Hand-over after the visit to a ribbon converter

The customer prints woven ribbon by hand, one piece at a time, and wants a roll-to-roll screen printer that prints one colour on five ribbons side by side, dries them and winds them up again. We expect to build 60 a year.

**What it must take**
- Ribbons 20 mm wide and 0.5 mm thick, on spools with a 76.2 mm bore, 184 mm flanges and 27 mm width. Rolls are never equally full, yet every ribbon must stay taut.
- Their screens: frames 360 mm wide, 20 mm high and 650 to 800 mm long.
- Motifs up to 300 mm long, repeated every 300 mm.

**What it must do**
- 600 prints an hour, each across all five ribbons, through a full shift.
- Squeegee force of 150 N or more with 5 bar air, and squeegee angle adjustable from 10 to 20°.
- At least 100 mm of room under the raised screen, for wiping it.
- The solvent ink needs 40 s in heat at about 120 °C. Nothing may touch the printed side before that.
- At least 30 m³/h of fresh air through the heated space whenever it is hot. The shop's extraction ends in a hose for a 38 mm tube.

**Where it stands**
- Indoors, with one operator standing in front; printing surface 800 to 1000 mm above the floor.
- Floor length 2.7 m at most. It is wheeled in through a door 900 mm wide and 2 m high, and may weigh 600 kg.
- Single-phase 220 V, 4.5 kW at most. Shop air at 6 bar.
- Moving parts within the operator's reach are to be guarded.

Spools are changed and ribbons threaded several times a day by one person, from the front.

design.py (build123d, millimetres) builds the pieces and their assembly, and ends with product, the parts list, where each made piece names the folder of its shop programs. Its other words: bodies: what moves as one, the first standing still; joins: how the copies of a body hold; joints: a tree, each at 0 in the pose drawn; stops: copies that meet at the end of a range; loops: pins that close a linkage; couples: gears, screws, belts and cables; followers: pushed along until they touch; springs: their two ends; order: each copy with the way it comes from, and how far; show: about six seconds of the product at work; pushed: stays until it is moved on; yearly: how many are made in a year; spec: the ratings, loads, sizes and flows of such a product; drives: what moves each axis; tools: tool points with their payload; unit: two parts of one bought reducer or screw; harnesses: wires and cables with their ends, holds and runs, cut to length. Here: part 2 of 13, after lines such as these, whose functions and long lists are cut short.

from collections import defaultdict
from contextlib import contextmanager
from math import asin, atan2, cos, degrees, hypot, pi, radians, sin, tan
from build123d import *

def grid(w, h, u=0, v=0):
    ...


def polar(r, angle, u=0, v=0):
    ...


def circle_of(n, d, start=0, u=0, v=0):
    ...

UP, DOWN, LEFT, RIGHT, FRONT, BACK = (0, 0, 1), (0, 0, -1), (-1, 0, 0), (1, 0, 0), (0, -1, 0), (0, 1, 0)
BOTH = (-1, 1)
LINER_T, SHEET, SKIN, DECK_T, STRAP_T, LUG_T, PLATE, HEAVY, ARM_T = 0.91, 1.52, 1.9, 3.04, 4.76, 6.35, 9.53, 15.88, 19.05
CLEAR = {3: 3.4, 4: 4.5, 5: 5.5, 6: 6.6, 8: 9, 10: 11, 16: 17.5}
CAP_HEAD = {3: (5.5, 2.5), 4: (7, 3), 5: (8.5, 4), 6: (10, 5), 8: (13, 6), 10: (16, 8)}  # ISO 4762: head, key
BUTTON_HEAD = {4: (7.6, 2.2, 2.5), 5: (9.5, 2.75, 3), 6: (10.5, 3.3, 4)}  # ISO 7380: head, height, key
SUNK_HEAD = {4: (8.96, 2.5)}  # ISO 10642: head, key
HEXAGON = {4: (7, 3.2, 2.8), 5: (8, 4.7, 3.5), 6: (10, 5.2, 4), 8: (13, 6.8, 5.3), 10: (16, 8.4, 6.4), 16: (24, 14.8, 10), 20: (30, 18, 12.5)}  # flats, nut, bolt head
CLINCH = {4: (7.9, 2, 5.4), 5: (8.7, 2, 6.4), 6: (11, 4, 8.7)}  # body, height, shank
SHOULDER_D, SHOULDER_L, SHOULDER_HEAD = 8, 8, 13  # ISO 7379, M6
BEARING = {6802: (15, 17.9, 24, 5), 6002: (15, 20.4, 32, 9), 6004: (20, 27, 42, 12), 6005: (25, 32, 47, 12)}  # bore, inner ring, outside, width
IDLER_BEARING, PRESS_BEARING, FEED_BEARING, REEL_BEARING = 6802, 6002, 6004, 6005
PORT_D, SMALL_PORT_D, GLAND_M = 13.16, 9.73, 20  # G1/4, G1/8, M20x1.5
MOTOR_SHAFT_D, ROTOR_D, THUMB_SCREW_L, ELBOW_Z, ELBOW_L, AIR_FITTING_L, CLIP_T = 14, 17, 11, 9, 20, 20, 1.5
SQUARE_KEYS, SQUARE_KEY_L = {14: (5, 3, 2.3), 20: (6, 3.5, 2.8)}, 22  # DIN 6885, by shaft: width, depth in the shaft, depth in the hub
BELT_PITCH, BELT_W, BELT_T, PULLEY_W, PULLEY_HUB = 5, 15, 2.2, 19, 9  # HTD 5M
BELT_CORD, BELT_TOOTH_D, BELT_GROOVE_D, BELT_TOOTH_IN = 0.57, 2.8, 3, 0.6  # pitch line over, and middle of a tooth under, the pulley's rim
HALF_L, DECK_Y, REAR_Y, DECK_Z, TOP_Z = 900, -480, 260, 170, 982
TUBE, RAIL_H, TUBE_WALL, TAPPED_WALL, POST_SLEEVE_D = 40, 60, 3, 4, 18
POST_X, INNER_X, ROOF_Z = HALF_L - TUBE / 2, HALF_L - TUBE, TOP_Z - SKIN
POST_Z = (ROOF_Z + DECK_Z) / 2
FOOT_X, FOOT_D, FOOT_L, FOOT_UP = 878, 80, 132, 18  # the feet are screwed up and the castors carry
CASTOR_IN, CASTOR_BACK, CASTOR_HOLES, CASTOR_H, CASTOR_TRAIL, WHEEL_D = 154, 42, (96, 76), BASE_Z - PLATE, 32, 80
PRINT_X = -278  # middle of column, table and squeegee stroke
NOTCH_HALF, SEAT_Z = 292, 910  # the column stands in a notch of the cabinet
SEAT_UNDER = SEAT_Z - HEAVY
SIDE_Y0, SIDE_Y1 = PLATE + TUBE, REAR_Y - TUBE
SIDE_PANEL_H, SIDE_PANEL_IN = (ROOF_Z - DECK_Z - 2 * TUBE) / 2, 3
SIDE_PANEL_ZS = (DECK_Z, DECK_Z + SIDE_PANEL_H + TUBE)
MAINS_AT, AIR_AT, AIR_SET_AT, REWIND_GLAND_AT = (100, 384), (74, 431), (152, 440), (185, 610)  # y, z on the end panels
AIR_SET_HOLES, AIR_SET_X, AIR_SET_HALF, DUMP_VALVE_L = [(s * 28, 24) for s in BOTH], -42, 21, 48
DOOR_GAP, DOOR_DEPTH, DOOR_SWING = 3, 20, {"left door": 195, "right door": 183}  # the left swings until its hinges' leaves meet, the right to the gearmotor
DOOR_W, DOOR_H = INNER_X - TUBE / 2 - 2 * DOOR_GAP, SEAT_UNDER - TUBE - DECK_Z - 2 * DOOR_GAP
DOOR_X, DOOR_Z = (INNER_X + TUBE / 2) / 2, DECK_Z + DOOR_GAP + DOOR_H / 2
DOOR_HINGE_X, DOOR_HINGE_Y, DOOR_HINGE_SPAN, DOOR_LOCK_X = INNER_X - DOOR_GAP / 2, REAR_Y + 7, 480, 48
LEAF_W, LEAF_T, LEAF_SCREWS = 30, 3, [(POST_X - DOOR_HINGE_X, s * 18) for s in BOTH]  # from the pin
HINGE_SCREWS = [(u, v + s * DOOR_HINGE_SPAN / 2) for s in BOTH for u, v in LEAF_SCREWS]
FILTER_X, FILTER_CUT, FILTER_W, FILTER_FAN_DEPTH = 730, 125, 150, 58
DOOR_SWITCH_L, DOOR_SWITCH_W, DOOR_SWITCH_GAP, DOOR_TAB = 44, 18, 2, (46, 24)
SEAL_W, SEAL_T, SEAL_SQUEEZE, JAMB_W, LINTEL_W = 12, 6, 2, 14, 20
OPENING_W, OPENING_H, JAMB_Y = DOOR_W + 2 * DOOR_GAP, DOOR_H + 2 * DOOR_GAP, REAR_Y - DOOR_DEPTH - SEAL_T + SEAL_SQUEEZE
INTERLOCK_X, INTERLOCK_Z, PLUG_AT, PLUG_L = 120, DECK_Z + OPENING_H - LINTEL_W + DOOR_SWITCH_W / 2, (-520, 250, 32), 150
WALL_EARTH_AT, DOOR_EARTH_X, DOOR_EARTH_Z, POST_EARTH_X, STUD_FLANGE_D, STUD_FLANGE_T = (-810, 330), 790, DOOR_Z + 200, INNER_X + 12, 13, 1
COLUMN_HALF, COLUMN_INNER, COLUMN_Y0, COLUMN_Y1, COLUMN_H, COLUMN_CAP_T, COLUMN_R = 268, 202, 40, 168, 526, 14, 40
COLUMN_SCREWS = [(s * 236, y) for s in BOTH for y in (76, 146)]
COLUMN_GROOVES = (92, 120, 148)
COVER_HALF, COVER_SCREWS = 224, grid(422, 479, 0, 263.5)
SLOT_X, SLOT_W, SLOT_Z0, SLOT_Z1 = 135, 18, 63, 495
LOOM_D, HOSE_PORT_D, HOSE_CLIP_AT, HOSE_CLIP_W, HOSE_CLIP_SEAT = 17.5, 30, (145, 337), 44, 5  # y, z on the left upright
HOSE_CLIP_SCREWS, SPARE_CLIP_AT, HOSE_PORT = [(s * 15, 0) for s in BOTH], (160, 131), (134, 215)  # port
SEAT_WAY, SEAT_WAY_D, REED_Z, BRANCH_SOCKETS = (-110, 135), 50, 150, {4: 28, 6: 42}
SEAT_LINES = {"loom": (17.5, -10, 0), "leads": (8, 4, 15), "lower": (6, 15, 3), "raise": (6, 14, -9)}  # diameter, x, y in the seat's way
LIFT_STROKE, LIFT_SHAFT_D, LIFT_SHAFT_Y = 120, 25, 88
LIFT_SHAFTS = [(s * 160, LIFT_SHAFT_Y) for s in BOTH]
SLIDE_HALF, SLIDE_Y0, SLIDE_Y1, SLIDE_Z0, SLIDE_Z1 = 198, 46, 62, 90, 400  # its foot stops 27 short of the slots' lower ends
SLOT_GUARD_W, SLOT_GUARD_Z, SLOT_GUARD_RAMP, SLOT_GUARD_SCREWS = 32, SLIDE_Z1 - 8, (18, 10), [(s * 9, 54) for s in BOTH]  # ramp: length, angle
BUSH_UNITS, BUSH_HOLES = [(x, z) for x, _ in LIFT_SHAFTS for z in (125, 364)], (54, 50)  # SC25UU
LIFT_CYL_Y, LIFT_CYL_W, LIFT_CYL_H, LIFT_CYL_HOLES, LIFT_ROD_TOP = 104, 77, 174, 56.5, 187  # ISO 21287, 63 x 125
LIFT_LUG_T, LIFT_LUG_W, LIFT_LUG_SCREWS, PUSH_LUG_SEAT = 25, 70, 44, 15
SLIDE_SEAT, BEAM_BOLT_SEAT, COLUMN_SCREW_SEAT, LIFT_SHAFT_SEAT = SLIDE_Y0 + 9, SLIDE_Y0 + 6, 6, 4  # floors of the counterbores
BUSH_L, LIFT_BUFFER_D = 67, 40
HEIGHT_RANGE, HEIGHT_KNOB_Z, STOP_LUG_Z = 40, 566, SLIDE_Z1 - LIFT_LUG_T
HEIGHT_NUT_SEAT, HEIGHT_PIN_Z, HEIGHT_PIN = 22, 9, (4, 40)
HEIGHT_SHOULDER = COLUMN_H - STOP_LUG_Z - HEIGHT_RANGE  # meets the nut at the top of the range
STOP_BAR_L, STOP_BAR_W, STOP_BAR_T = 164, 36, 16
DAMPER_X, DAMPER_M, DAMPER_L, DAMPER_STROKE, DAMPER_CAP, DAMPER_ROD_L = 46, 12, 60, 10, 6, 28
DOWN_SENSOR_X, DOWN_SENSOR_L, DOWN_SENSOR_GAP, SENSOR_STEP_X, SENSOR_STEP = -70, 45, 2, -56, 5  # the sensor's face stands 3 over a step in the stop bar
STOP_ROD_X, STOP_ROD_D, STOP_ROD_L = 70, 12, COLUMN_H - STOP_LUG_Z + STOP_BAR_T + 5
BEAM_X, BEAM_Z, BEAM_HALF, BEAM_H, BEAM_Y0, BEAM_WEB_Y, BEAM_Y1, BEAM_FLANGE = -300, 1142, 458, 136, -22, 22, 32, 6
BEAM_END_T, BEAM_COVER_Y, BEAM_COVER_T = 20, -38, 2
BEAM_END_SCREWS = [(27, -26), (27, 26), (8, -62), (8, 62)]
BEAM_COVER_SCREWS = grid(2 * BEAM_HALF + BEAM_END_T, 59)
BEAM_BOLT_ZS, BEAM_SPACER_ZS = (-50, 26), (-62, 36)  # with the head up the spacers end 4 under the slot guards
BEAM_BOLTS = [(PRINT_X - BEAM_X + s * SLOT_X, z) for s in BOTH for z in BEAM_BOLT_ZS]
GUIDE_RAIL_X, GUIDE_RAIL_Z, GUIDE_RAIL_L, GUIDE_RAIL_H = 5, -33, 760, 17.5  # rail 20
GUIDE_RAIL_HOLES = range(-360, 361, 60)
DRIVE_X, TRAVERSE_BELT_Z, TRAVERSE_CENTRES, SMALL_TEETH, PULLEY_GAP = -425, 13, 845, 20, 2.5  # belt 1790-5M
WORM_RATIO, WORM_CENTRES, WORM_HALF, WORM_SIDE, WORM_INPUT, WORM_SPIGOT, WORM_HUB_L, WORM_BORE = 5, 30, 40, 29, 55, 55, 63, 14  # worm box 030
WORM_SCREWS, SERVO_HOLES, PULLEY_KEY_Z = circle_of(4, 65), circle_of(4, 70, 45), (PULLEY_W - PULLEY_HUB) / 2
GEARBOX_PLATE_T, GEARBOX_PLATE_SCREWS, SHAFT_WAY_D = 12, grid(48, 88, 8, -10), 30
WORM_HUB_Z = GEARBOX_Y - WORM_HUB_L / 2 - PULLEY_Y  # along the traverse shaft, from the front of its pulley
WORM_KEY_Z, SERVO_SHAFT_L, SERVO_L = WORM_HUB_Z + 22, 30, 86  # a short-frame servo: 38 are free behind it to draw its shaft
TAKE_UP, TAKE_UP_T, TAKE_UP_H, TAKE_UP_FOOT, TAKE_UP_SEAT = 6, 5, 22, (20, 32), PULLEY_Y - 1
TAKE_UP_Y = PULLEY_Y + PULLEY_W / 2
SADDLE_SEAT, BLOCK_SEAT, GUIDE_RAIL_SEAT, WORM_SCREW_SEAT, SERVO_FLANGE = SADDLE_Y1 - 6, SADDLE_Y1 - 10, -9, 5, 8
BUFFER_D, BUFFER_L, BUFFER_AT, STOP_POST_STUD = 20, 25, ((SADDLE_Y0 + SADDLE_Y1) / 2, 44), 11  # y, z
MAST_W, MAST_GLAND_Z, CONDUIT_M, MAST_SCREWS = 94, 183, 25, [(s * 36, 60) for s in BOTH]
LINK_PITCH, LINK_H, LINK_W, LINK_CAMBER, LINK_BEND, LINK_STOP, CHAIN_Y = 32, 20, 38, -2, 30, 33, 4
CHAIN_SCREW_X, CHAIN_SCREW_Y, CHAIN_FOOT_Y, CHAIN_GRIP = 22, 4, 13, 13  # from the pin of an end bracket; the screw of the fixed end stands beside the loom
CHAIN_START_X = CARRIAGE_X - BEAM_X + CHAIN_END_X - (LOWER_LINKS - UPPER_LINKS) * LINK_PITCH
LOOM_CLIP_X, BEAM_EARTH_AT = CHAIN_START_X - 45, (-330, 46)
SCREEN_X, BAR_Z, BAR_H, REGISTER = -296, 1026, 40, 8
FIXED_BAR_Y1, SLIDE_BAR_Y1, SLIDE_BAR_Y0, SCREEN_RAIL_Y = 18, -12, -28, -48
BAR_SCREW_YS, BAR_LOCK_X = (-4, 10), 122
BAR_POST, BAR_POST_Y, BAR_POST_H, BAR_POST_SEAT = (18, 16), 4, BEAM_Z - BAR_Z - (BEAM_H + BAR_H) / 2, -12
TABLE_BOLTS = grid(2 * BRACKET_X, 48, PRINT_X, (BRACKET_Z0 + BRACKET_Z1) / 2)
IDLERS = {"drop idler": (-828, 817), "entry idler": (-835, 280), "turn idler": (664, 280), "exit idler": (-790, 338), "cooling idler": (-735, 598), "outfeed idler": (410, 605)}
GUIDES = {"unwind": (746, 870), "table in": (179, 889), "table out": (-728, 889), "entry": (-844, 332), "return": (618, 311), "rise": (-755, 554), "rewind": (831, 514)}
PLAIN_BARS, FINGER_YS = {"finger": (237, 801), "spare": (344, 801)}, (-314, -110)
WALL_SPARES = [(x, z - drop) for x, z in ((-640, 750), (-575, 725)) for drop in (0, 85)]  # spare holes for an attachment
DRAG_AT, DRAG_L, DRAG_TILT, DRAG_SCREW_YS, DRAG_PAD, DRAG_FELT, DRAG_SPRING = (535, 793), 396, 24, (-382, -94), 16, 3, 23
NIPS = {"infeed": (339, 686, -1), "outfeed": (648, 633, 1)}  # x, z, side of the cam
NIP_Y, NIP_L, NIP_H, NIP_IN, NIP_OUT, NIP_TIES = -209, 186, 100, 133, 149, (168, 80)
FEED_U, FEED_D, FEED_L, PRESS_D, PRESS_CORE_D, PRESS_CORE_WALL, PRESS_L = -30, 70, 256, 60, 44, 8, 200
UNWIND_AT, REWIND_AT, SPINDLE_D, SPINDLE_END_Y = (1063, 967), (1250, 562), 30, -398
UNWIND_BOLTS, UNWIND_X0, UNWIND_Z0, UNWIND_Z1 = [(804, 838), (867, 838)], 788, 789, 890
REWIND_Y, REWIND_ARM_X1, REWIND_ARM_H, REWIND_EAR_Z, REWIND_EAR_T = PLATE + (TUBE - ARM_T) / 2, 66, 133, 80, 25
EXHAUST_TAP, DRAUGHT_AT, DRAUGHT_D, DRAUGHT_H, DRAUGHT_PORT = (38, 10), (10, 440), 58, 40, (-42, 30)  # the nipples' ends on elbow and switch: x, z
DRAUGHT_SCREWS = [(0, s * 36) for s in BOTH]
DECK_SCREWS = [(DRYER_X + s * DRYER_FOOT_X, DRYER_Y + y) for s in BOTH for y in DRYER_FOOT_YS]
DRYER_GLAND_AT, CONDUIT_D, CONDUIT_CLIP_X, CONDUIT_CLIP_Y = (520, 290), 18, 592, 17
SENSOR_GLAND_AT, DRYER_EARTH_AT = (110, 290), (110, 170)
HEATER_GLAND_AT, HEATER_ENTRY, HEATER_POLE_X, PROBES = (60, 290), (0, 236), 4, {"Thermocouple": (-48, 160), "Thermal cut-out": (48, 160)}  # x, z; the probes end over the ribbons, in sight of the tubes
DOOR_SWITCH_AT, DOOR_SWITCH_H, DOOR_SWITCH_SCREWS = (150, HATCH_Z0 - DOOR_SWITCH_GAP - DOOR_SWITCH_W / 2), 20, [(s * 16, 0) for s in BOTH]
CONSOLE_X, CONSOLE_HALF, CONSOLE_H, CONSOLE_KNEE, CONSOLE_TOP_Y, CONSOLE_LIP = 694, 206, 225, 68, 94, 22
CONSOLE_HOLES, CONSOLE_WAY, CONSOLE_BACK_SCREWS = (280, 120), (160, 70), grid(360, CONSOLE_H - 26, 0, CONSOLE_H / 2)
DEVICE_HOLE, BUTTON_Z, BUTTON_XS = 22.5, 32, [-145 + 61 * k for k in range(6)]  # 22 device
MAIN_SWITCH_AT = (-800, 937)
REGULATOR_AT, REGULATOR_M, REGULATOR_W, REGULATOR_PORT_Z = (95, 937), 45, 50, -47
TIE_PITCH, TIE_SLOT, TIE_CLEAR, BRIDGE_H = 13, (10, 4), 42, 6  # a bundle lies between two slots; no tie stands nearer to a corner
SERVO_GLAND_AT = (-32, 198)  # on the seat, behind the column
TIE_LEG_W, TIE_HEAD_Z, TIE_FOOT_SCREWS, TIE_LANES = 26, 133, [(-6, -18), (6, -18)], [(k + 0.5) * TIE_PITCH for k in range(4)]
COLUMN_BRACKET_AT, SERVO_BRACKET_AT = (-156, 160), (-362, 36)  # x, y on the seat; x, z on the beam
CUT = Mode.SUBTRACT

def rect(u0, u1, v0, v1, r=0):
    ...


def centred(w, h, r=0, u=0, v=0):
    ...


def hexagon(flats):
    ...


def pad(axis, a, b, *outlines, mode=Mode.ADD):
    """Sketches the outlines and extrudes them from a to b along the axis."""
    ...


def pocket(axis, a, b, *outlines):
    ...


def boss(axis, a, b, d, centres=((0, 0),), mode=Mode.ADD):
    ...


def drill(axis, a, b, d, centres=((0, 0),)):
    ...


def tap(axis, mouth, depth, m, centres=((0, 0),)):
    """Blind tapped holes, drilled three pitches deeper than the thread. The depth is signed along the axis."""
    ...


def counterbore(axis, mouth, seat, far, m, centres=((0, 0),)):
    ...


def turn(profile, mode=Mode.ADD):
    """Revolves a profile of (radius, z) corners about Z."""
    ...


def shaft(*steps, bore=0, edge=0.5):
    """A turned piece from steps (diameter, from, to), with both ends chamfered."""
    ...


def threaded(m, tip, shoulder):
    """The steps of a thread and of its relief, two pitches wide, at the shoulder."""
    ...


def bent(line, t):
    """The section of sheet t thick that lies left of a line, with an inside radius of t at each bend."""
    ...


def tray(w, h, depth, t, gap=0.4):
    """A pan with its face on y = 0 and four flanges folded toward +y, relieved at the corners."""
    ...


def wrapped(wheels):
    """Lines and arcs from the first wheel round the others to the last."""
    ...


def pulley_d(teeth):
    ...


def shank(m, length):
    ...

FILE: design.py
def make_button_screw(m, length):
    head, high, key = BUTTON_HEAD[m]
    with BuildPart() as p:
        shank(m, length)
        turn([(0, 0), (head / 2, 0), (head / 2, 0.2 * high), (0.3 * head, high, 0.8 * high), (0, high)])
        pocket("Z", 0.4 * high, high, hexagon(key))
    return p.part


def make_countersunk_screw(m, length):
    head, key = SUNK_HEAD[m]
    with BuildPart() as p:
        shank(m, length)
        turn([(0, -head / 2), (head / 2, 0), (0, 0)])
        pocket("Z", -0.4 * m, 0, hexagon(key))
    return p.part


def make_hex_bolt(m, length):
    with BuildPart() as p:
        shank(m, length)
        pad("Z", 0, HEXAGON[m][2], hexagon(HEXAGON[m][0]))
    return p.part


def make_set_screw(m, length):
    with BuildPart() as p:
        shank(m, length)
        pocket("Z", -0.4 * min(m, length), 0, hexagon(m / 2))
    return p.part


def make_shoulder_screw():
    """Its shoulder seats on z = 0."""
    with BuildPart() as p:
        shaft((6, -11, 0), (SHOULDER_D, 0, SHOULDER_L), (SHOULDER_HEAD, SHOULDER_L, SHOULDER_L + 5.5))
        pocket("Z", SHOULDER_L + 2, SHOULDER_L + 5.5, hexagon(4))
    return p.part


def make_nut(m, thin=False, insert=0):
    flats, high = HEXAGON[m][0], m / 2 if thin else HEXAGON[m][1]
    with BuildPart() as p:
        pad("Z", 0, high, hexagon(flats))
        if insert:
            boss("Z", high, high + insert, flats - 1)
        drill("Z", 0, high + insert, m)
    return p.part


def make_ring(bore, outside, length):
    with BuildPart() as p:
        shaft((outside, 0, length), bore=bore, edge=0)
    return p.part


def make_clinch_nut(m):
    body, high, neck = CLINCH[m]
    with BuildPart() as p:
        shaft((neck, -0.9, 0), (body, 0, high), bore=m, edge=0)
    return p.part


def make_pin(d, length):
    with BuildPart() as p:
        shaft((d, 0, length), edge=d / 10)
    return p.part


def make_weld_stud():
    with BuildPart() as p:
        turn([(0, 0), (STUD_FLANGE_D / 2, 0), (STUD_FLANGE_D / 2, STUD_FLANGE_T), (3, STUD_FLANGE_T), (3, 11.4), (2.4, 12), (0, 12)])  # the flange is the terminal's contact face
    return p.part


def make_tie_bridge():
    """A weld-on eye for a cable tie; the bundle lies along x."""
    half = [(14, 0), (6, 0), (6, BRIDGE_H - CLIP_T)]
    with BuildPart() as p:
        pad("Y", -4, 4, bent([(-x, z) for x, z in half] + half[::-1], CLIP_T))
    return p.part


def make_inner_ring(number):
    bore, split, _, width = BEARING[number]
    return make_ring(bore, split, width)


def make_outer_ring(number):
    _, split, outside, width = BEARING[number]
    shield, land = split / 2 + 0.05, (split + 2 * outside) / 6
    with BuildPart() as p:
        turn([(shield, 0.3), (land, 0.3), (land, 0), (outside / 2, 0), (outside / 2, width), (land, width), (land, width - 0.3), (shield, width - 0.3)])
    return p.part


def make_square_key(d, length):
    """A parallel key for a shaft of d, whose surface is y = 0."""
    w, sunk, _ = SQUARE_KEYS[d]
    with BuildPart() as p:
        pad("Y", -sunk, w - sunk, centred(w, length, w / 2))
    return p.part


def key_seat(d, length, z, side=1):
    w, sunk, _ = SQUARE_KEYS[d]
    pocket("Y", side * (d / 2 - sunk), side * d / 2, centred(w, length, w / 2, 0, z))


def hub_keyway(d, a, b):
    w, _, deep = SQUARE_KEYS[d]
    pocket("Z", a, b, rect(-w / 2, w / 2, 0, d / 2 + deep))


def make_pulley(teeth, bore, hub=0):
    """HTD 5M pulley with two flanges; a hub has a keyway, and an M5 set screw over it."""
    d = pulley_d(teeth)
    with BuildPart() as p:
        shaft((d + 5, 0, 1.5), (d, 1.5, PULLEY_W - 1.5), (d + 5, PULLEY_W - 1.5, PULLEY_W), edge=0)
        drill("Z", 1.5, PULLEY_W - 1.5, BELT_GROOVE_D, circle_of(teeth, d - 2 * BELT_TOOTH_IN))
        if hub:
            boss("Z", -PULLEY_HUB, 0, hub)
            drill("Y", 0, hub, 5, [(0, -PULLEY_HUB / 2)])
            hub_keyway(bore, -PULLEY_HUB, PULLEY_W)
        drill("Z", -PULLEY_HUB, PULLEY_W, bore)
    return p.part


def make_belt(first, second, centres):
    """A closed HTD 5M belt from a pulley at the origin to one further along x."""
    def loop(over):
        a, b = (0, 0, pulley_d(first) / 2 + over), (centres, 0, pulley_d(second) / 2 + over)
        return Wire(wrapped([a, b, a, b])[:4])

    cord, edge = loop(BELT_CORD), (PULLEY_W - BELT_W) / 2
    teeth, start = round(cord.length / BELT_PITCH), cord.param_at_point((-pulley_d(first) / 2 - BELT_CORD, 0))
    spots = [cord @ t + (cord % t).rotate(Axis.Z, 90) * (BELT_CORD + BELT_TOOTH_IN) for k in range(teeth) for t in [(start + k / teeth) % 1]]
    with BuildPart() as p:
        with BuildSketch(Plane.XY.offset(edge)):
            add(Face(loop(BELT_T)))
            add(Face(loop(0)), mode=CUT)
            with Locations(*spots):
                Circle(BELT_TOOTH_D / 2)
        extrude(amount=BELT_W, dir=UP)
    return p.part


def make_star_knob(d, high, m, stud=0, lobes=6):
    """A moulded star knob on z = 0, with a stud below it or a tapped brass bush."""
    with BuildPart() as p:
        turn([(0, 0), (0.19 * d, 0), (0.2 * d, 0.52 * high), (d / 2, 0.58 * high, 0.12 * high), (d / 2, high, 0.2 * high), (0, high)])
        drill("Z", 0, high, 1.7 * d / lobes, circle_of(lobes, 1.06 * d))
        if stud:
            shank(m, stud)
        else:
            drill("Z", 0, 1.5 * m, m)
    return p.part


def make_gland(m, cable):
    with BuildPart() as p:
        turn([(0, -9), (m / 2, -9), (m / 2, 0), (m / 2, 10), (m / 2 + 1, 10), (m / 2 + 1, 26, 5), (0, 26)])
        pad("Z", 0, 5, hexagon(m + 5))
        pad("Z", 10, 20, hexagon(m + 4))
        drill("Z", -9, 26, cable)
    return p.part


def make_gland_nut(m, over=6):
    with BuildPart() as p:
        pad("Z", 0, 5, hexagon(m + over))
        drill("Z", 0, 5, m)
    return p.part


# ======================================================================== base and cabinet
def box_tube(axis, length, w, h, wall=TUBE_WALL):
    pad(axis, -length / 2, length / 2, centred(w, h, TUBE_WALL))
    pocket(axis, -length / 2, length / 2, centred(w - 2 * wall, h - 2 * wall))


def notched(x, z0, z1):
    """The cabinet's outline from the front, with the notch for the column."""
    left, right = PRINT_X - NOTCH_HALF - SKIN, PRINT_X + NOTCH_HALF + SKIN
    return [(-x, z0), (x, z0), (x, z1), (right, z1, 3), (right, SEAT_UNDER), (left, SEAT_UNDER), (left, z1, 3), (-x, z1)]


def make_base_long_rail():
    with BuildPart() as p:
        box_tube("X", 2 * (HALF_L - DECK_T), TUBE, RAIL_H)
        drill("Z", -RAIL_H / 2, 0, 18, [(x, 0) for x in (-FOOT_X, 0, FOOT_X)])  # room for the feet's studs
    return p.part


def make_rail_cap():
    with BuildPart() as p:
        pad("Z", 0, DECK_T, centred(TUBE, RAIL_H, TUBE_WALL))
    return p.part


def make_base_end_rail():
    with BuildPart() as p:
        box_tube("Y", REAR_Y - DECK_Y - 2 * TUBE, TUBE, RAIL_H)
    return p.part


def make_base_middle_rail():
    with BuildPart() as p:
        box_tube("X", 2 * INNER_X, TUBE, RAIL_H)  # under the wall
    return p.part


def make_base_cross_rail():
    with BuildPart() as p:
        box_tube("Y", -DECK_Y - TUBE, TUBE, RAIL_H)
    return p.part


def make_corner_plate():
    with BuildPart() as p:
        pad("Z", -PLATE / 2, PLATE / 2, rect(-CASTOR_IN - 64, 16, -15, CASTOR_BACK + 54, 4))
        drill("Z", -PLATE, PLATE, 16)  # M16 for the levelling foot
        drill("Z", -PLATE, PLATE, 8, grid(*CASTOR_HOLES, -CASTOR_IN, CASTOR_BACK))  # M8 for the castor
    return p.part


def make_foot_plate():
    with BuildPart() as p:
        pad("Z", -PLATE / 2, PLATE / 2, centred(60, 32, 4))
        drill("Z", -PLATE, PLATE, 16)  # M16
    return p.part


def make_deck():
    with BuildPart() as p:
        pad("Z", -DECK_T, 0, rect(-HALF_L, HALF_L, DECK_Y, REAR_Y))
        drill("Z", -DECK_T, 0, 5, DECK_SCREWS)  # M5
    return p.part


def make_wall():
    """The plate that carries every cantilevered bar, both nips, the table and the unwind."""
    with BuildPart() as p:
        pad("Y", 0, PLATE, notched(HALF_L, DECK_Z, ROOF_Z))
        drill("Y", 0, PLATE, CLEAR[8], [*IDLERS.values(), *GUIDES.values(), *PLAIN_BARS.values(), DRAG_AT, *TABLE_BOLTS])
        for x, z, hand in NIPS.values():
            drill("Y", 0, PLATE, CLEAR[8], grid(*NIP_TIES, x, z))
            drill("Y", 0, PLATE, 24, [(x + hand * FEED_U, z)])
        drill("Y", 0, PLATE, 10, UNWIND_BOLTS)  # M10
        drill("Y", 0, PLATE, 5, WALL_SPARES)  # M5, shut by set screws
        drill("Y", 0, PLATE, 4, [(DRAUGHT_AT[0] + u, DRAUGHT_AT[1] + v) for u, v in DRAUGHT_SCREWS])  # M4
        drill("Y", 0, PLATE, GLAND_M, [HEATER_GLAND_AT, SENSOR_GLAND_AT])  # M20x1.5
        drill("Y", 0, PLATE, CONDUIT_M, [DRYER_GLAND_AT])  # M25x1.5
    return p.part


def make_corner_post():
    with BuildPart() as p:
        box_tube("Z", ROOF_Z - DECK_Z, TUBE, TUBE)
    return p.part


def make_hinge_post():
    with BuildPart() as p:
        box_tube("Z", ROOF_Z - DECK_Z, TUBE, TUBE, TAPPED_WALL)
        drill("Y", 0, TUBE, 4, [(0, DOOR_Z + v - POST_Z) for _, v in HINGE_SCREWS])  # M4 for the door's hinges
    return p.part


def make_rewind_post():
    with BuildPart() as p:
        box_tube("Z", ROOF_Z - DECK_Z, TUBE, TUBE)
        drill("X", -TUBE, TUBE, POST_SLEEVE_D, [(0, REWIND_AT[1] + s * REWIND_EAR_Z - POST_Z) for s in BOTH])
    return p.part


def make_post_sleeve():
    """Keeps the rewind arm's bolt from crushing the post."""
    with BuildPart() as p:
        shaft((POST_SLEEVE_D - 0.05, 0, TUBE), bore=CLEAR[10])
    return p.part


def make_side_rail():
    with BuildPart() as p:
        box_tube("Y", SIDE_Y1 - SIDE_Y0, TUBE, TUBE)
    return p.part


def make_rear_rail():
    with BuildPart() as p:
        box_tube("X", 2 * INNER_X, TUBE, TUBE, TAPPED_WALL)
    return p.part


def make_door_tab():
    """Stands on a rear door, and reaches under its interlock."""
    with BuildPart() as p:
        pad("Y", -DECK_T, 0, centred(*DOOR_TAB, 1))
    return p.part


def make_door_post():
    with BuildPart() as p:
        box_tube("Z", OPENING_H, TUBE, TUBE)
    return p.part


def make_door_rebate():
    """Two of these frame the opening of a rear door, and its seal closes on them. The door post lies toward -x."""
    x, z = OPENING_W / 2, OPENING_H / 2
    with BuildPart() as p:
        pad("Y", -DECK_T / 2, DECK_T / 2, [(-x, z), (-x, LINTEL_W - z), (JAMB_W - x, LINTEL_W - z), (JAMB_W - x, z - LINTEL_W, 3), (x, z - LINTEL_W), (x, z)])
        drill("Y", -DECK_T, DECK_T, 4, [(INTERLOCK_X - DOOR_X + u, INTERLOCK_Z - DOOR_Z) for u, _ in DOOR_SWITCH_SCREWS])  # M4 for the interlock
    return p.part


def make_door_seal():
    """Lies on the rebate; the edge of the rear door's flanges closes into it all round."""
    with BuildPart() as p:
        pad("Y", 0, SEAL_T, centred(OPENING_W - 1, OPENING_H - 1))
        pocket("Y", 0, SEAL_T, centred(OPENING_W - 1 - 2 * SEAL_W, OPENING_H - 1 - 2 * SEAL_W))
    return p.part


def make_shaft_seal():
    """V-ring on a feed roller's journal; its lip runs on the back of the wall at z = 0."""
    r = BEARING[FEED_BEARING][0] / 2 - 0.3
    with BuildPart() as p:
        turn([(r, 6), (r, 2.5), (r + 3.2, -0.2), (r + 4, -0.2), (r + 4, 0.6), (r + 1.5, 2.8), (r + 4, 2.8), (r + 4, 6)])
    return p.part


def end_panel():
    pad("X", -SHEET / 2, SHEET / 2, rect(SIDE_Y0, SIDE_Y1, 0, SIDE_PANEL_H))


def make_end_panel():
    with BuildPart() as p:
        end_panel()
    return p.part


def make_supply_panel():
    with BuildPart() as p:
        end_panel()
        drill("X", -SHEET, SHEET, GLAND_M + 0.5, [(MAINS_AT[0], MAINS_AT[1] - DECK_Z)])
        drill("X", -SHEET, SHEET, 12, [(AIR_AT[0], AIR_AT[1] - DECK_Z)])
        drill("X", -SHEET, SHEET, CLINCH[5][2], [(AIR_SET_AT[0] + y, AIR_SET_AT[1] + z - DECK_Z) for y, z in AIR_SET_HOLES])
    return p.part


def make_rewind_panel():
    with BuildPart() as p:
        end_panel()
        drill("X", -SHEET, SHEET, GLAND_M + 0.5, [(REWIND_GLAND_AT[0], REWIND_GLAND_AT[1] - SIDE_PANEL_ZS[1])])
    return p.part


def top_cover(side):
    edge = PRINT_X + side * NOTCH_HALF
    pad("Y", 0, REAR_Y, bent([(side * HALF_L, 0), (edge, 0), (edge, SEAT_Z - TOP_Z)][::side], SKIN))


def make_left_top_cover():
    with BuildPart() as p:
        top_cover(-1)
    return p.part


def make_right_top_cover():
    with BuildPart() as p:
        top_cover(1)
        drill("Z", -SKIN, 0, CLEAR[5], grid(*CONSOLE_HOLES, CONSOLE_X, REAR_Y / 2))
        pocket("Z", -SKIN, 0, centred(*CONSOLE_WAY, 10, CONSOLE_X, REAR_Y / 2))  # cable way
    return p.part


def rear_panel(side):
    edge = PRINT_X + side * (NOTCH_HALF + SKIN)
    pad("Y", -SKIN, 0, [(side * INNER_X, 0), (side * INNER_X, ROOF_Z - SEAT_UNDER), (edge, ROOF_Z - SEAT_UNDER, 3), (edge, 0)])


def make_left_rear_panel():
    with BuildPart() as p:
        rear_panel(-1)
        drill("Y", -SKIN, 0, DEVICE_HOLE, [(MAIN_SWITCH_AT[0], MAIN_SWITCH_AT[1] - SEAT_UNDER)])
    return p.part


def make_right_rear_panel():
    with BuildPart() as p:
        rear_panel(1)
        drill("Y", -SKIN, 0, REGULATOR_M + 0.5, [(REGULATOR_AT[0], REGULATOR_AT[1] - SEAT_UNDER)])
    return p.part


def make_column_seat():
    with BuildPart() as p:
        pad("Z", -HEAVY, 0, rect(-NOTCH_HALF - SKIN, NOTCH_HALF + SKIN, 0, REAR_Y))
        drill("Z", -HEAVY, 0, CLEAR[8], COLUMN_SCREWS + grid(LIFT_CYL_HOLES, LIFT_CYL_HOLES, 0, LIFT_CYL_Y))
        drill("Z", -HEAVY, 0, CLEAR[10], LIFT_SHAFTS)
        drill("Z", -HEAVY, 0, SEAT_WAY_D, [SEAT_WAY])  # tubes and cables
        drill("Z", -HEAVY, 0, CONDUIT_M, [SERVO_GLAND_AT])  # M25x1.5
    return p.part


def make_rear_door():
    """Lock at -x, hinges at +x; turned over, it is the other door."""
    with BuildPart() as p:
        tray(DOOR_W, DOOR_H, DOOR_DEPTH, SHEET)
        drill("Y", 0, SHEET, 19.2, [(DOOR_LOCK_X - DOOR_X, 0)])
        drill("Y", 0, SHEET, CLINCH[4][2], [(DOOR_HINGE_X - u - DOOR_X, v) for u, v in HINGE_SCREWS])
        pocket("Y", 0, SHEET, centred(FILTER_CUT, FILTER_CUT, 1, FILTER_X - DOOR_X))  # for filter fan or exit filter
    return p.part


def filter_housing():
    """A louvred grille on z = 0, its mat holder behind the door, and two catches."""
    half = FILTER_CUT / 2
    pad("Z", 0, 6, centred(FILTER_W, FILTER_W, 5))
    pocket("Z", 1, 6, *[centred(FILTER_CUT - 9, 6, 0, 0, v) for v in range(-54, 55, 12)])
    pad("Z", -18, 0, centred(FILTER_CUT - 0.2, FILTER_CUT - 0.2, 2))
    pocket("Z", -18, -8, centred(FILTER_CUT - 9, FILTER_CUT - 9, 2))
    pad("X", -20, 20, *[[(s * (half - 1), -SHEET), (s * (half + 0.6), -SHEET), (s * (half - 1), -14)] for s in BOTH])


def make_exit_filter():
    with BuildPart() as p:
        filter_housing()
    return p.part


def make_filter_fan():
    with BuildPart() as p:
        filter_housing()
        pad("Z", -FILTER_FAN_DEPTH, -18, centred(120, 120, 6))
        for d in range(58, 115, 14):
            turn(rect(d / 2 - 5, d / 2, -FILTER_FAN_DEPTH, 4 - FILTER_FAN_DEPTH), CUT)  # finger guard
    return p.part


def make_cable_bush():
    """Its membrane closes round the loom, the column's sensor leads and both tubes of the lift."""
    r = SEAT_WAY_D / 2
    with BuildPart() as p:
        turn([(r - 2, -HEAVY - 4), (r - 0.5, -HEAVY - 4), (r + 0.4, -HEAVY), (r - 0.1, -HEAVY), (r - 0.1, 0), (r + 3, 0), (r + 3, 3, 1), (0, 3), (0, 0), (r - 2, 0)])
        for d, x, y in SEAT_LINES.values():
            drill("Z", 0, 3, d, [(x, y)])
    return p.part

def make_mains_plug():
    with BuildPart() as p:
        turn([(0, 0), (15, 0), (18, 28), (27, 45, 8), (27, 92), (PLUG_AT[2], 92), (PLUG_AT[2], 104), (28.5, 104), (28.5, PLUG_L), (26, PLUG_L), (26, 106), (0, 106)])  # IEC 60309
        boss("Z", 106, PLUG_L - 2, 6, circle_of(3, 25))
    return p.part


def hinge_leaf(side, knuckles):
    back = REAR_Y - DOOR_HINGE_Y
    pad("Z", -30, 30, rect(side * 7, side * LEAF_W, back, back + LEAF_T))
    for a, b in knuckles:
        boss("Z", a, b, 12)
        pad("Z", a, b, rect(0, side * 8, back + 0.5, back + LEAF_T))
    with Locations(*[Plane((side * u, back + LEAF_T, v), z_dir=BACK) for u, v in LEAF_SCREWS]):
        CounterSinkHole(CLEAR[4] / 2, SUNK_HEAD[4][0] / 2, LEAF_T, 90)


def make_hinge_frame_leaf():
    with BuildPart() as p:
        hinge_leaf(1, [(-30, -15), (15, 30)])
        boss("Z", -15, 15, 6)
    return p.part


def make_hinge_door_leaf():
    with BuildPart() as p:
        hinge_leaf(-1, [(-14.95, 14.95)])
        drill("Z", -15, 15, 6.1)
    return p.part


def make_cam_lock_barrel():
    with BuildPart() as p:
        shaft((19, -TUBE, 0), (28, 0, 4), bore=12.1)
    return p.part


def make_cam_lock_plug():
    with BuildPart() as p:
        shaft((12, -TUBE - 0.05, 4.05), (18, 4.05, 6), edge=0)
        pad("Z", -TUBE - 2.8, -TUBE, centred(8, 8))
        drill("Z", -TUBE - 3, 10 - TUBE, 5)
        pocket("Z", 0, 6, centred(2, 9))
    return p.part


def make_cam_lock_tongue():
    with BuildPart() as p:
        pad("Z", 0, 3, rect(-42, 10, -10, 10, 4))
        pocket("X", -42, -14, *[[(s * 3, 0), (s * 10, 0), (s * 10, SEAL_SQUEEZE + 0.4)] for s in BOTH])  # ramps, which draw the door into its seal
        pocket("Z", 0, 3, centred(8.05, 8.05))
    return p.part


def make_levelling_foot():
    with BuildPart() as p:
        turn([(0, 8), (FOOT_D / 2, 8), (FOOT_D / 2, 15, 2), (15, 32), (8, 32), (8, FOOT_L - 1), (7, FOOT_L), (0, FOOT_L)])
        pad("Z", 32, 42, hexagon(24))
    return p.part


def make_foot_pad():
    with BuildPart() as p:
        turn([(0, 0), (FOOT_D / 2 - 1, 0, 3), (FOOT_D / 2 - 1, 8), (0, 8)])
    return p.part


def make_castor_plate():
    with BuildPart() as p:
        pad("Z", -4, 0, centred(120, 100, 8))
        boss("Z", -13, -4, 66)
        drill("Z", -4, 0, CLEAR[8], grid(*CASTOR_HOLES))
    return p.part


def make_castor_fork():
    axle = WHEEL_D / 2 - CASTOR_H
    with BuildPart() as p:
        pad("Y", -29, 29, [(-34, -13), (-33, -32, 12), (CASTOR_TRAIL - 2, axle - 22, 16), (CASTOR_TRAIL + 18, axle - 2, 14), (CASTOR_TRAIL + 3, -13)])
        pocket("Y", -26, 26, rect(-29, 60, -90, -16))
        boss("Y", -29, 29, 10, [(CASTOR_TRAIL, axle)])
        for s in BOTH:
            pad("Y", s * 29, s * 35, circle_of(6, 17, 0, CASTOR_TRAIL, axle))
    return p.part


def make_castor_wheel():
    with BuildPart() as p:
        half = [(5.05, 25.9), (12, 25.9), (14, 18), (26, 18), (28, 22), (WHEEL_D / 2, 22, 6)]
        turn(half + [(c[0], -c[1], *c[2:]) for c in half[::-1]])
    return p.part


# ======================================================================== column and lift
def column_upright(side):
    """The extruded section, with a round front corner and three grooves down its side."""
    def hand(corners):
        return [(side * c[0], *c[1:]) for c in corners]

    pad("Z", 0, COLUMN_H, hand([(COLUMN_INNER, COLUMN_Y0), (COLUMN_HALF, COLUMN_Y0, COLUMN_R), (COLUMN_HALF, COLUMN_Y1, 3), (COLUMN_INNER, COLUMN_Y1)]))
    pocket("Z", 0, COLUMN_H, *[hand(centred(12, 8, 0, COLUMN_HALF, y)) for y in COLUMN_GROOVES])
    pocket("Z", 0, COLUMN_H, hand([(COLUMN_INNER, 50), (226, 50, 3), (226, 86, 3), (256, 86, 3), (256, 136, 3), (226, 136, 3), (226, 158, 3), (COLUMN_INNER, 158)]))
    ports = [c for c in COLUMN_SCREWS if c[0] * side > 0]
    tap("Z", 0, 22, 8, ports)
    tap("Z", COLUMN_H, -22, 8, ports)
    drill("Y", COLUMN_Y0, COLUMN_Y1, 5, [c for c in COVER_SCREWS if c[0] * side > 0])  # M5


def make_left_upright():
    with BuildPart() as p:
        column_upright(-1)
        drill("X", -COLUMN_HALF, -COLUMN_INNER, HOSE_PORT_D, [HOSE_PORT])
        tap("X", -COLUMN_HALF, 12, 6, [(HOSE_CLIP_AT[0] + y, HOSE_CLIP_AT[1] + z) for y, z in HOSE_CLIP_SCREWS])
        tap("X", -COLUMN_HALF, 12, 6, [SPARE_CLIP_AT])
    return p.part


def make_hose_clip():
    """Two of these close round the loom; x = 0 is their parting."""
    r = HOSE_CLIP_W / 2
    with BuildPart() as p:
        pad("Z", -15, 15, [(0, -r), (0, r), (-r, r, 2), (-r, -r, 2)])
        drill("Z", -15, 15, LOOM_D)
        counterbore("X", -r, -HOSE_CLIP_SEAT, 0, 6, HOSE_CLIP_SCREWS)
    return p.part


def make_right_upright():
    with BuildPart() as p:
        column_upright(1)
    return p.part


def make_column_cap():
    with BuildPart() as p:
        pad("Z", 0, COLUMN_CAP_T, [(-COLUMN_HALF, COLUMN_Y0, COLUMN_R), (COLUMN_HALF, COLUMN_Y0, COLUMN_R), (COLUMN_HALF, COLUMN_Y1, 3), (-COLUMN_HALF, COLUMN_Y1, 3)])
        counterbore("Z", COLUMN_CAP_T, COLUMN_SCREW_SEAT, 0, 8, COLUMN_SCREWS)
        counterbore("Z", COLUMN_CAP_T, LIFT_SHAFT_SEAT, 0, 10, LIFT_SHAFTS)
        drill("Z", 0, COLUMN_CAP_T, HEIGHT_NUT_SEAT, [(0, LIFT_SHAFT_Y)])
        counterbore("Z", COLUMN_CAP_T, COLUMN_SCREW_SEAT, 0, 6, [(STOP_ROD_X, LIFT_SHAFT_Y)])
        tap("Z", 0, 10, 4, [(s * SLOT_X + x, y) for s in BOTH for x, y in SLOT_GUARD_SCREWS])
    return p.part


def column_cover():
    pad("Y", 0, SHEET, rect(-COVER_HALF, COVER_HALF, 1, COLUMN_H + COLUMN_CAP_T - 1, 2))
    drill("Y", 0, SHEET, CLEAR[5], COVER_SCREWS)


def make_column_front_cover():
    with BuildPart() as p:
        column_cover()
        pocket("Y", 0, SHEET, *[rect(s * SLOT_X - SLOT_W / 2, s * SLOT_X + SLOT_W / 2, SLOT_Z0, SLOT_Z1, 5) for s in BOTH])
    return p.part


def make_column_rear_cover():
    with BuildPart() as p:
        column_cover()
    return p.part


def make_slot_guard():
    """Hangs from the cap behind a slot of the cover and always laps the slide, whose top edge so meets no finger. Its foot is a ramp."""
    back, top, (long, angle) = COLUMN_Y0 + SHEET, COLUMN_H - SHEET, SLOT_GUARD_RAMP
    knee = SLOT_GUARD_Z + long * cos(radians(angle))
    with BuildPart() as p:
        pad("X", -SLOT_GUARD_W / 2, SLOT_GUARD_W / 2, bent([polar(long, angle - 90, back, knee), (back, knee), (back, top), (SLIDE_Y1, top)], SHEET))
        drill("Z", top, COLUMN_H, CLEAR[4], SLOT_GUARD_SCREWS)
    return p.part


def make_lift_shaft():
    with BuildPart() as p:
        shaft((LIFT_SHAFT_D, 0, COLUMN_H), edge=1)  # rod LM25: h6 as ground, unplated
        tap("Z", 0, 29, 10)
        tap("Z", COLUMN_H, -29, 10)
    return p.part


def make_ball_bush_unit():
    """SC25UU: the shaft runs along z, the mounting face looks toward -y."""
    with BuildPart() as p:
        pad("Z", -BUSH_L / 2, BUSH_L / 2, [(-38, -26), (38, -26), (38, 16), (20, 16), (14, 25.5), (-14, 25.5), (-20, 16), (-38, 16)])
        drill("Z", -BUSH_L / 2, BUSH_L / 2, LIFT_SHAFT_D + 0.04)
        boss("Y", 25.5, 32.5, 6.5)  # grease nipple
        drill("Y", -26, -8, 8, grid(*BUSH_HOLES))
    return p.part


def make_lift_slide():
    with BuildPart() as p:
        pad("Y", SLIDE_Y0, SLIDE_Y1, rect(-SLIDE_HALF, SLIDE_HALF, SLIDE_Z0, SLIDE_Z1, 5))
        lugs = [(s * LIFT_LUG_SCREWS / 2, z + LIFT_LUG_T / 2) for s in BOTH for z in (LIFT_ROD_TOP, STOP_LUG_Z)]
        counterbore("Y", SLIDE_Y0, SLIDE_SEAT, SLIDE_Y1, 8, lugs + [c for unit in BUSH_UNITS for c in grid(*BUSH_HOLES, *unit)])
        counterbore("Y", SLIDE_Y1, BEAM_BOLT_SEAT, SLIDE_Y0, 8, [(x + BEAM_X - PRINT_X, z + BEAM_Z - SEAT_Z) for x, z in BEAM_BOLTS])
    return p.part


def lift_lug(w, y, hole):
    pad("Z", 0, LIFT_LUG_T, [(-w / 2, 0), (w / 2, 0), (w / 2, y + 20, 10), (-w / 2, y + 20, 10)])
    drill("Z", 0, LIFT_LUG_T, hole, [(0, y)])
    tap("Y", 0, 22, 8, [(s * LIFT_LUG_SCREWS / 2, LIFT_LUG_T / 2) for s in BOTH])


def make_push_lug():
    with BuildPart() as p:
        lift_lug(LIFT_LUG_W, LIFT_CYL_Y - SLIDE_Y1, CLEAR[10])
        drill("Z", PUSH_LUG_SEAT, LIFT_LUG_T, CAP_HEAD[10][0] + 1, [(0, LIFT_CYL_Y - SLIDE_Y1)])
    return p.part


def make_stop_lug():
    with BuildPart() as p:
        lift_lug(STOP_BAR_L, LIFT_SHAFT_Y - SLIDE_Y1, CLEAR[16])
        drill("Z", 0, LIFT_LUG_T, STOP_ROD_D + 2, [(STOP_ROD_X, LIFT_SHAFT_Y - SLIDE_Y1)])
    return p.part


def make_stop_bar():
    """The head lands on it at z = 0. It rides on the height screw's collar, and so takes both shock absorbers and the head-down sensor to every print height."""
    with BuildPart() as p:
        pad("Z", -STOP_BAR_T, 0, centred(STOP_BAR_L, STOP_BAR_W, 4))
        pocket("Z", -SENSOR_STEP, 0, rect(-STOP_BAR_L, SENSOR_STEP_X, -STOP_BAR_W, STOP_BAR_W))
        drill("Z", -STOP_BAR_T, 0, CLEAR[16])
        drill("Z", -STOP_BAR_T, 0, STOP_ROD_D + 0.2, [(STOP_ROD_X, 0)])
        drill("Z", -STOP_BAR_T, 0, DAMPER_M, [(s * DAMPER_X, 0) for s in BOTH] + [(DOWN_SENSOR_X, 0)])  # M12x1
    return p.part


def make_stop_rod():
    """Hangs from the column's cap, and keeps the stop bar from turning."""
    with BuildPart() as p:
        shaft((STOP_ROD_D, 0, STOP_ROD_L))
        tap("Z", 0, 16, 6)
    return p.part


def make_shock_absorber():
    """z = 0 is the top of its rod's cap when that is pressed in."""
    with BuildPart() as p:
        shaft((DAMPER_M, -DAMPER_CAP - DAMPER_L, -DAMPER_CAP))
        drill("Z", -DAMPER_ROD_L, 0, 5.06)
        drill("Z", -DAMPER_ROD_L - 5, DAMPER_STROKE - DAMPER_ROD_L, 8)
    return p.part


def make_shock_absorber_rod():
    with BuildPart() as p:
        shaft((7.94, -DAMPER_ROD_L - 4, -DAMPER_ROD_L), (5, -DAMPER_ROD_L, 1 - DAMPER_CAP), (10, 1 - DAMPER_CAP, 0))
    return p.part


def make_head_down_sensor():
    with BuildPart() as p:
        shaft((DAMPER_M, -DOWN_SENSOR_L, 0))
    return p.part


def make_lift_cylinder():
    with BuildPart() as p:
        pad("Z", 0, LIFT_CYL_H, centred(LIFT_CYL_W, LIFT_CYL_W, 8))
        pad("Y", LIFT_CYL_W / 2, LIFT_CYL_W / 2 + 4, centred(6, 28, 1, -15, REED_Z))  # reed switch: head up
        drill("Z", 20, LIFT_CYL_H, 16.1)
        drill("Z", 0, 18, 8, grid(LIFT_CYL_HOLES, LIFT_CYL_HOLES))
        drill("X", -LIFT_CYL_W / 2, 8 - LIFT_CYL_W / 2, SMALL_PORT_D, [(0, 12), (0, LIFT_CYL_H - 12)])  # G1/8 ports
    return p.part


def make_lift_piston_rod():
    with BuildPart() as p:
        shaft((16, 25, LIFT_ROD_TOP))
        drill("Z", LIFT_ROD_TOP - 18, LIFT_ROD_TOP, 10)
    return p.part


def make_height_screw():
    """Its collar carries the stop bar, whose top is z = 0."""
    top = HEIGHT_KNOB_Z - STOP_LUG_Z
    with BuildPart() as p:
        shaft((28, -STOP_BAR_T - 12, -STOP_BAR_T), (17, -STOP_BAR_T, HEIGHT_SHOULDER), *threaded(16, top, HEIGHT_SHOULDER), (11.98, top, top + 16), edge=1)
        drill("X", -6, 6, HEIGHT_PIN[0], [(0, top + HEIGHT_PIN_Z)])
    return p.part


def make_height_knob():
    with BuildPart() as p:
        add(make_star_knob(115, 44, 12, lobes=7))
        drill("X", -30, 30, HEIGHT_PIN[0], [(0, HEIGHT_PIN_Z)])
    return p.part


def make_height_nut():
    with BuildPart() as p:
        shaft((HEIGHT_NUT_SEAT + 0.05, -COLUMN_CAP_T, 0), (30, 0, 8), bore=16)  # M16
    return p.part


def make_beam_spacer():
    with BuildPart() as p:
        pad("Y", BEAM_Y1, SLIDE_Y0, rect(1.5 - SLOT_W / 2, SLOT_W / 2 - 1.5, *BEAM_SPACER_ZS))
        drill("Y", BEAM_Y1, SLIDE_Y0, CLEAR[8], [(0, z) for z in BEAM_BOLT_ZS])
    return p.part


# ======================================================================== beam and traverse
def make_beam():
    top, under = BEAM_H / 2, BEAM_H / 2 - BEAM_FLANGE
    half = [(BEAM_Y1, top, 1), (BEAM_Y0, top, 1), (BEAM_Y0, under, 1), (-5, under), (-2, under - 6), (BEAM_WEB_Y, under - 6)]
    with BuildPart() as p:
        pad("X", -BEAM_HALF, BEAM_HALF, half + [(c[0], -c[1], *c[2:]) for c in half[::-1]])
        web = ("Y", BEAM_WEB_Y, BEAM_Y1)
        drill(*web, 8, BEAM_BOLTS)  # M8
        drill(*web, 5, [(GUIDE_RAIL_X + x, GUIDE_RAIL_Z) for x in GUIDE_RAIL_HOLES])  # M5, rail bed 20
        drill(*web, SHAFT_WAY_D, [(DRIVE_X, TRAVERSE_BELT_Z)])  # for the traverse shaft
        drill(*web, CLEAR[6], [(DRIVE_X + u, TRAVERSE_BELT_Z + v) for u, v in GEARBOX_PLATE_SCREWS])
        pocket(*web, centred(CLEAR[8] + 2 * TAKE_UP, CLEAR[8], CLEAR[8] / 2, DRIVE_X + TRAVERSE_CENTRES, TRAVERSE_BELT_Z))  # belt take-up
        drill("Z", under - 6, top, 4, [(CHAIN_START_X - CHAIN_SCREW_X, CHAIN_Y + CHAIN_FOOT_Y)])  # M4 for the cable chain
        drill("Z", under, top, 5, [(LOOM_CLIP_X, CHAIN_Y - CONDUIT_CLIP_Y)])  # M5 for the loom's clip
        drill(*web, 6, [BEAM_EARTH_AT])  # M6 for the earth wire
        drill(*web, 4, [(SERVO_BRACKET_AT[0] + u, SERVO_BRACKET_AT[1] - v) for u, v in TIE_FOOT_SCREWS])  # M4 for the bracket of the servo's cables
        drill("Z", -top, 6 - under, 6, [(SCREEN_X - BEAM_X, BAR_POST_Y)])  # M6 for the bar's post
        for s in BOTH:
            tap("X", s * BEAM_HALF, -s * 14, 5, BEAM_END_SCREWS)
    return p.part


def beam_cover_line(inset):
    """The face of the beam cover, with its edges turned back at 45 degrees."""
    y, z = BEAM_COVER_Y + inset, 40 - inset * tan(pi / 8)
    return [(BEAM_COVER_Y + 8, -z - 8 + inset), (y, -z), (y, z), (BEAM_COVER_Y + 8, z + 8 - inset)]


def beam_end_plate(side):
    foot, nose = BAR_Z + BAR_H / 2 - BEAM_Z, beam_cover_line(BEAM_COVER_T)
    pad("X", -BEAM_END_T / 2, BEAM_END_T / 2, [(BEAM_Y1, BEAM_H / 2), (BEAM_Y1, foot), (SLIDE_BAR_Y1, foot), (nose[0][0], foot + 2), *nose, (nose[0][0], BEAM_H / 2)])
    drill("X", -BEAM_END_T, BEAM_END_T, CLEAR[5], BEAM_END_SCREWS)
    tap("Y", nose[1][0], 10, 4, [(0, z) for _, z in BEAM_COVER_SCREWS[:2]])
    tap("Z", foot, 18, 6, [(0, y) for y in BAR_SCREW_YS])
    tap("X", -side * BEAM_END_T / 2, side * (STOP_POST_STUD + 1), 8, [BUFFER_AT])


def make_beam_end_plate():
    with BuildPart() as p:
        beam_end_plate(-1)
    return p.part


def make_tension_end_plate():
    with BuildPart() as p:
        beam_end_plate(1)
        drill("X", -BEAM_END_T, BEAM_END_T, CLEAR[6], [(TAKE_UP_Y, TRAVERSE_BELT_Z)])
    return p.part


def make_tension_block():
    """Lies under the head of the return pulley's bolt, and slides on the beam's web with its foot."""
    (near, far), front = TAKE_UP_FOOT, TAKE_UP_SEAT - TAKE_UP_T
    with BuildPart() as p:
        pad("Z", -TAKE_UP_H / 2, TAKE_UP_H / 2, [(-11, TAKE_UP_SEAT), (-11, front, 2), (far, front, 2), (far, BEAM_WEB_Y), (near, BEAM_WEB_Y), (near, TAKE_UP_SEAT, 4)])
        drill("Y", front, TAKE_UP_SEAT, 8.2)
        drill("X", near, far, 6, [(TAKE_UP_Y, 0)])  # M6
    return p.part


def make_gearbox_plate():
    """z = 0 lies on the worm box, whose spigot the recess takes."""
    with BuildPart() as p:
        pad("Z", 0, GEARBOX_PLATE_T, rect(-WORM_HALF - 2, WORM_HALF + 2, -63, 43, 5))
        drill("Z", 0, 3, WORM_SPIGOT + 0.05)  # worm box 030
        drill("Z", 0, GEARBOX_PLATE_T, SHAFT_WAY_D)
        counterbore("Z", GEARBOX_PLATE_T, WORM_SCREW_SEAT, 0, 6, WORM_SCREWS)
        drill("Z", 0, GEARBOX_PLATE_T, 6, GEARBOX_PLATE_SCREWS)  # M6
    return p.part


def make_traverse_shaft():
    """Its collar lies between the pulley and the worm box's hollow shaft, against which the end screw draws it."""
    seat, end = WORM_BORE - 0.02, WORM_HUB_Z + WORM_HUB_L - 1
    with BuildPart() as p:
        shaft((seat, -PULLEY_HUB - 1, PULLEY_W), (20, PULLEY_W, WORM_HUB_Z), (seat, WORM_HUB_Z, end))
        tap("Z", end, -14, 6)
        key_seat(WORM_BORE, SQUARE_KEY_L, WORM_KEY_Z)  # keyed shaft 14
        key_seat(WORM_BORE, SQUARE_KEY_L, PULLEY_KEY_Z)
    return p.part


def make_shaft_end_plate():
    return make_ring(CLEAR[6], 24, STRAP_T)


def make_worm_box():
    """The hollow shaft runs along z; the worm lies under it, with the servo's flange toward +x."""
    worm, half = [(-WORM_CENTRES, 0)], WORM_HUB_L / 2
    with BuildPart() as p:
        pad("Z", 1 - WORM_SIDE, WORM_SIDE - 1, rect(-WORM_HALF, WORM_HALF, -57, WORM_HALF, 5))
        pocket("X", -WORM_HALF, WORM_HALF, *[centred(8, 4, 0, -57, z) for z in range(-20, 21, 8)])  # cooling ribs
        shaft((WORM_SPIGOT, -half, -WORM_SIDE), (75, -WORM_SIDE, WORM_SIDE), (WORM_SPIGOT, WORM_SIDE, half))
        boss("X", WORM_HALF, WORM_INPUT, 46, worm)
        pad("X", WORM_INPUT - 10, WORM_INPUT, centred(60, 60, 4, *worm[0]))
        drill("X", WORM_INPUT - 3.5, WORM_INPUT, 50.05, worm)  # servo 60 input
        drill("X", WORM_INPUT - 10, WORM_INPUT, 5, [(u - WORM_CENTRES, v) for u, v in SERVO_HOLES])
        drill("X", -32, 22, 15.1, worm)
        drill("X", 22, WORM_INPUT, 22.1, worm)
        drill("Z", -half, half, 25.1)
        drill("Z", -7.05, 7.05, 47)
        for s in BOTH:
            drill("Z", s * WORM_SIDE, s * (WORM_SIDE - 12), 6, WORM_SCREWS)
    return p.part


def make_worm_wheel():
    half = WORM_HUB_L / 2
    with BuildPart() as p:
        shaft((25, -half, -7), (44, -7, 7), (25, 7, half), bore=WORM_BORE)
        hub_keyway(WORM_BORE, -half, half)
    return p.part


def make_worm():
    """z = 0 is the servo's face; the bore has the flat of its shaft."""
    with BuildPart() as p:
        shaft((22, 4, WORM_INPUT - 22.05), (15, WORM_INPUT - 22.05, WORM_INPUT + 31.95))
        drill("Z", 4, SERVO_SHAFT_L + 0.05, 14)
        pad("Z", 5, SERVO_SHAFT_L + 0.05, rect(-5, 5, 6, 8))
    return p.part
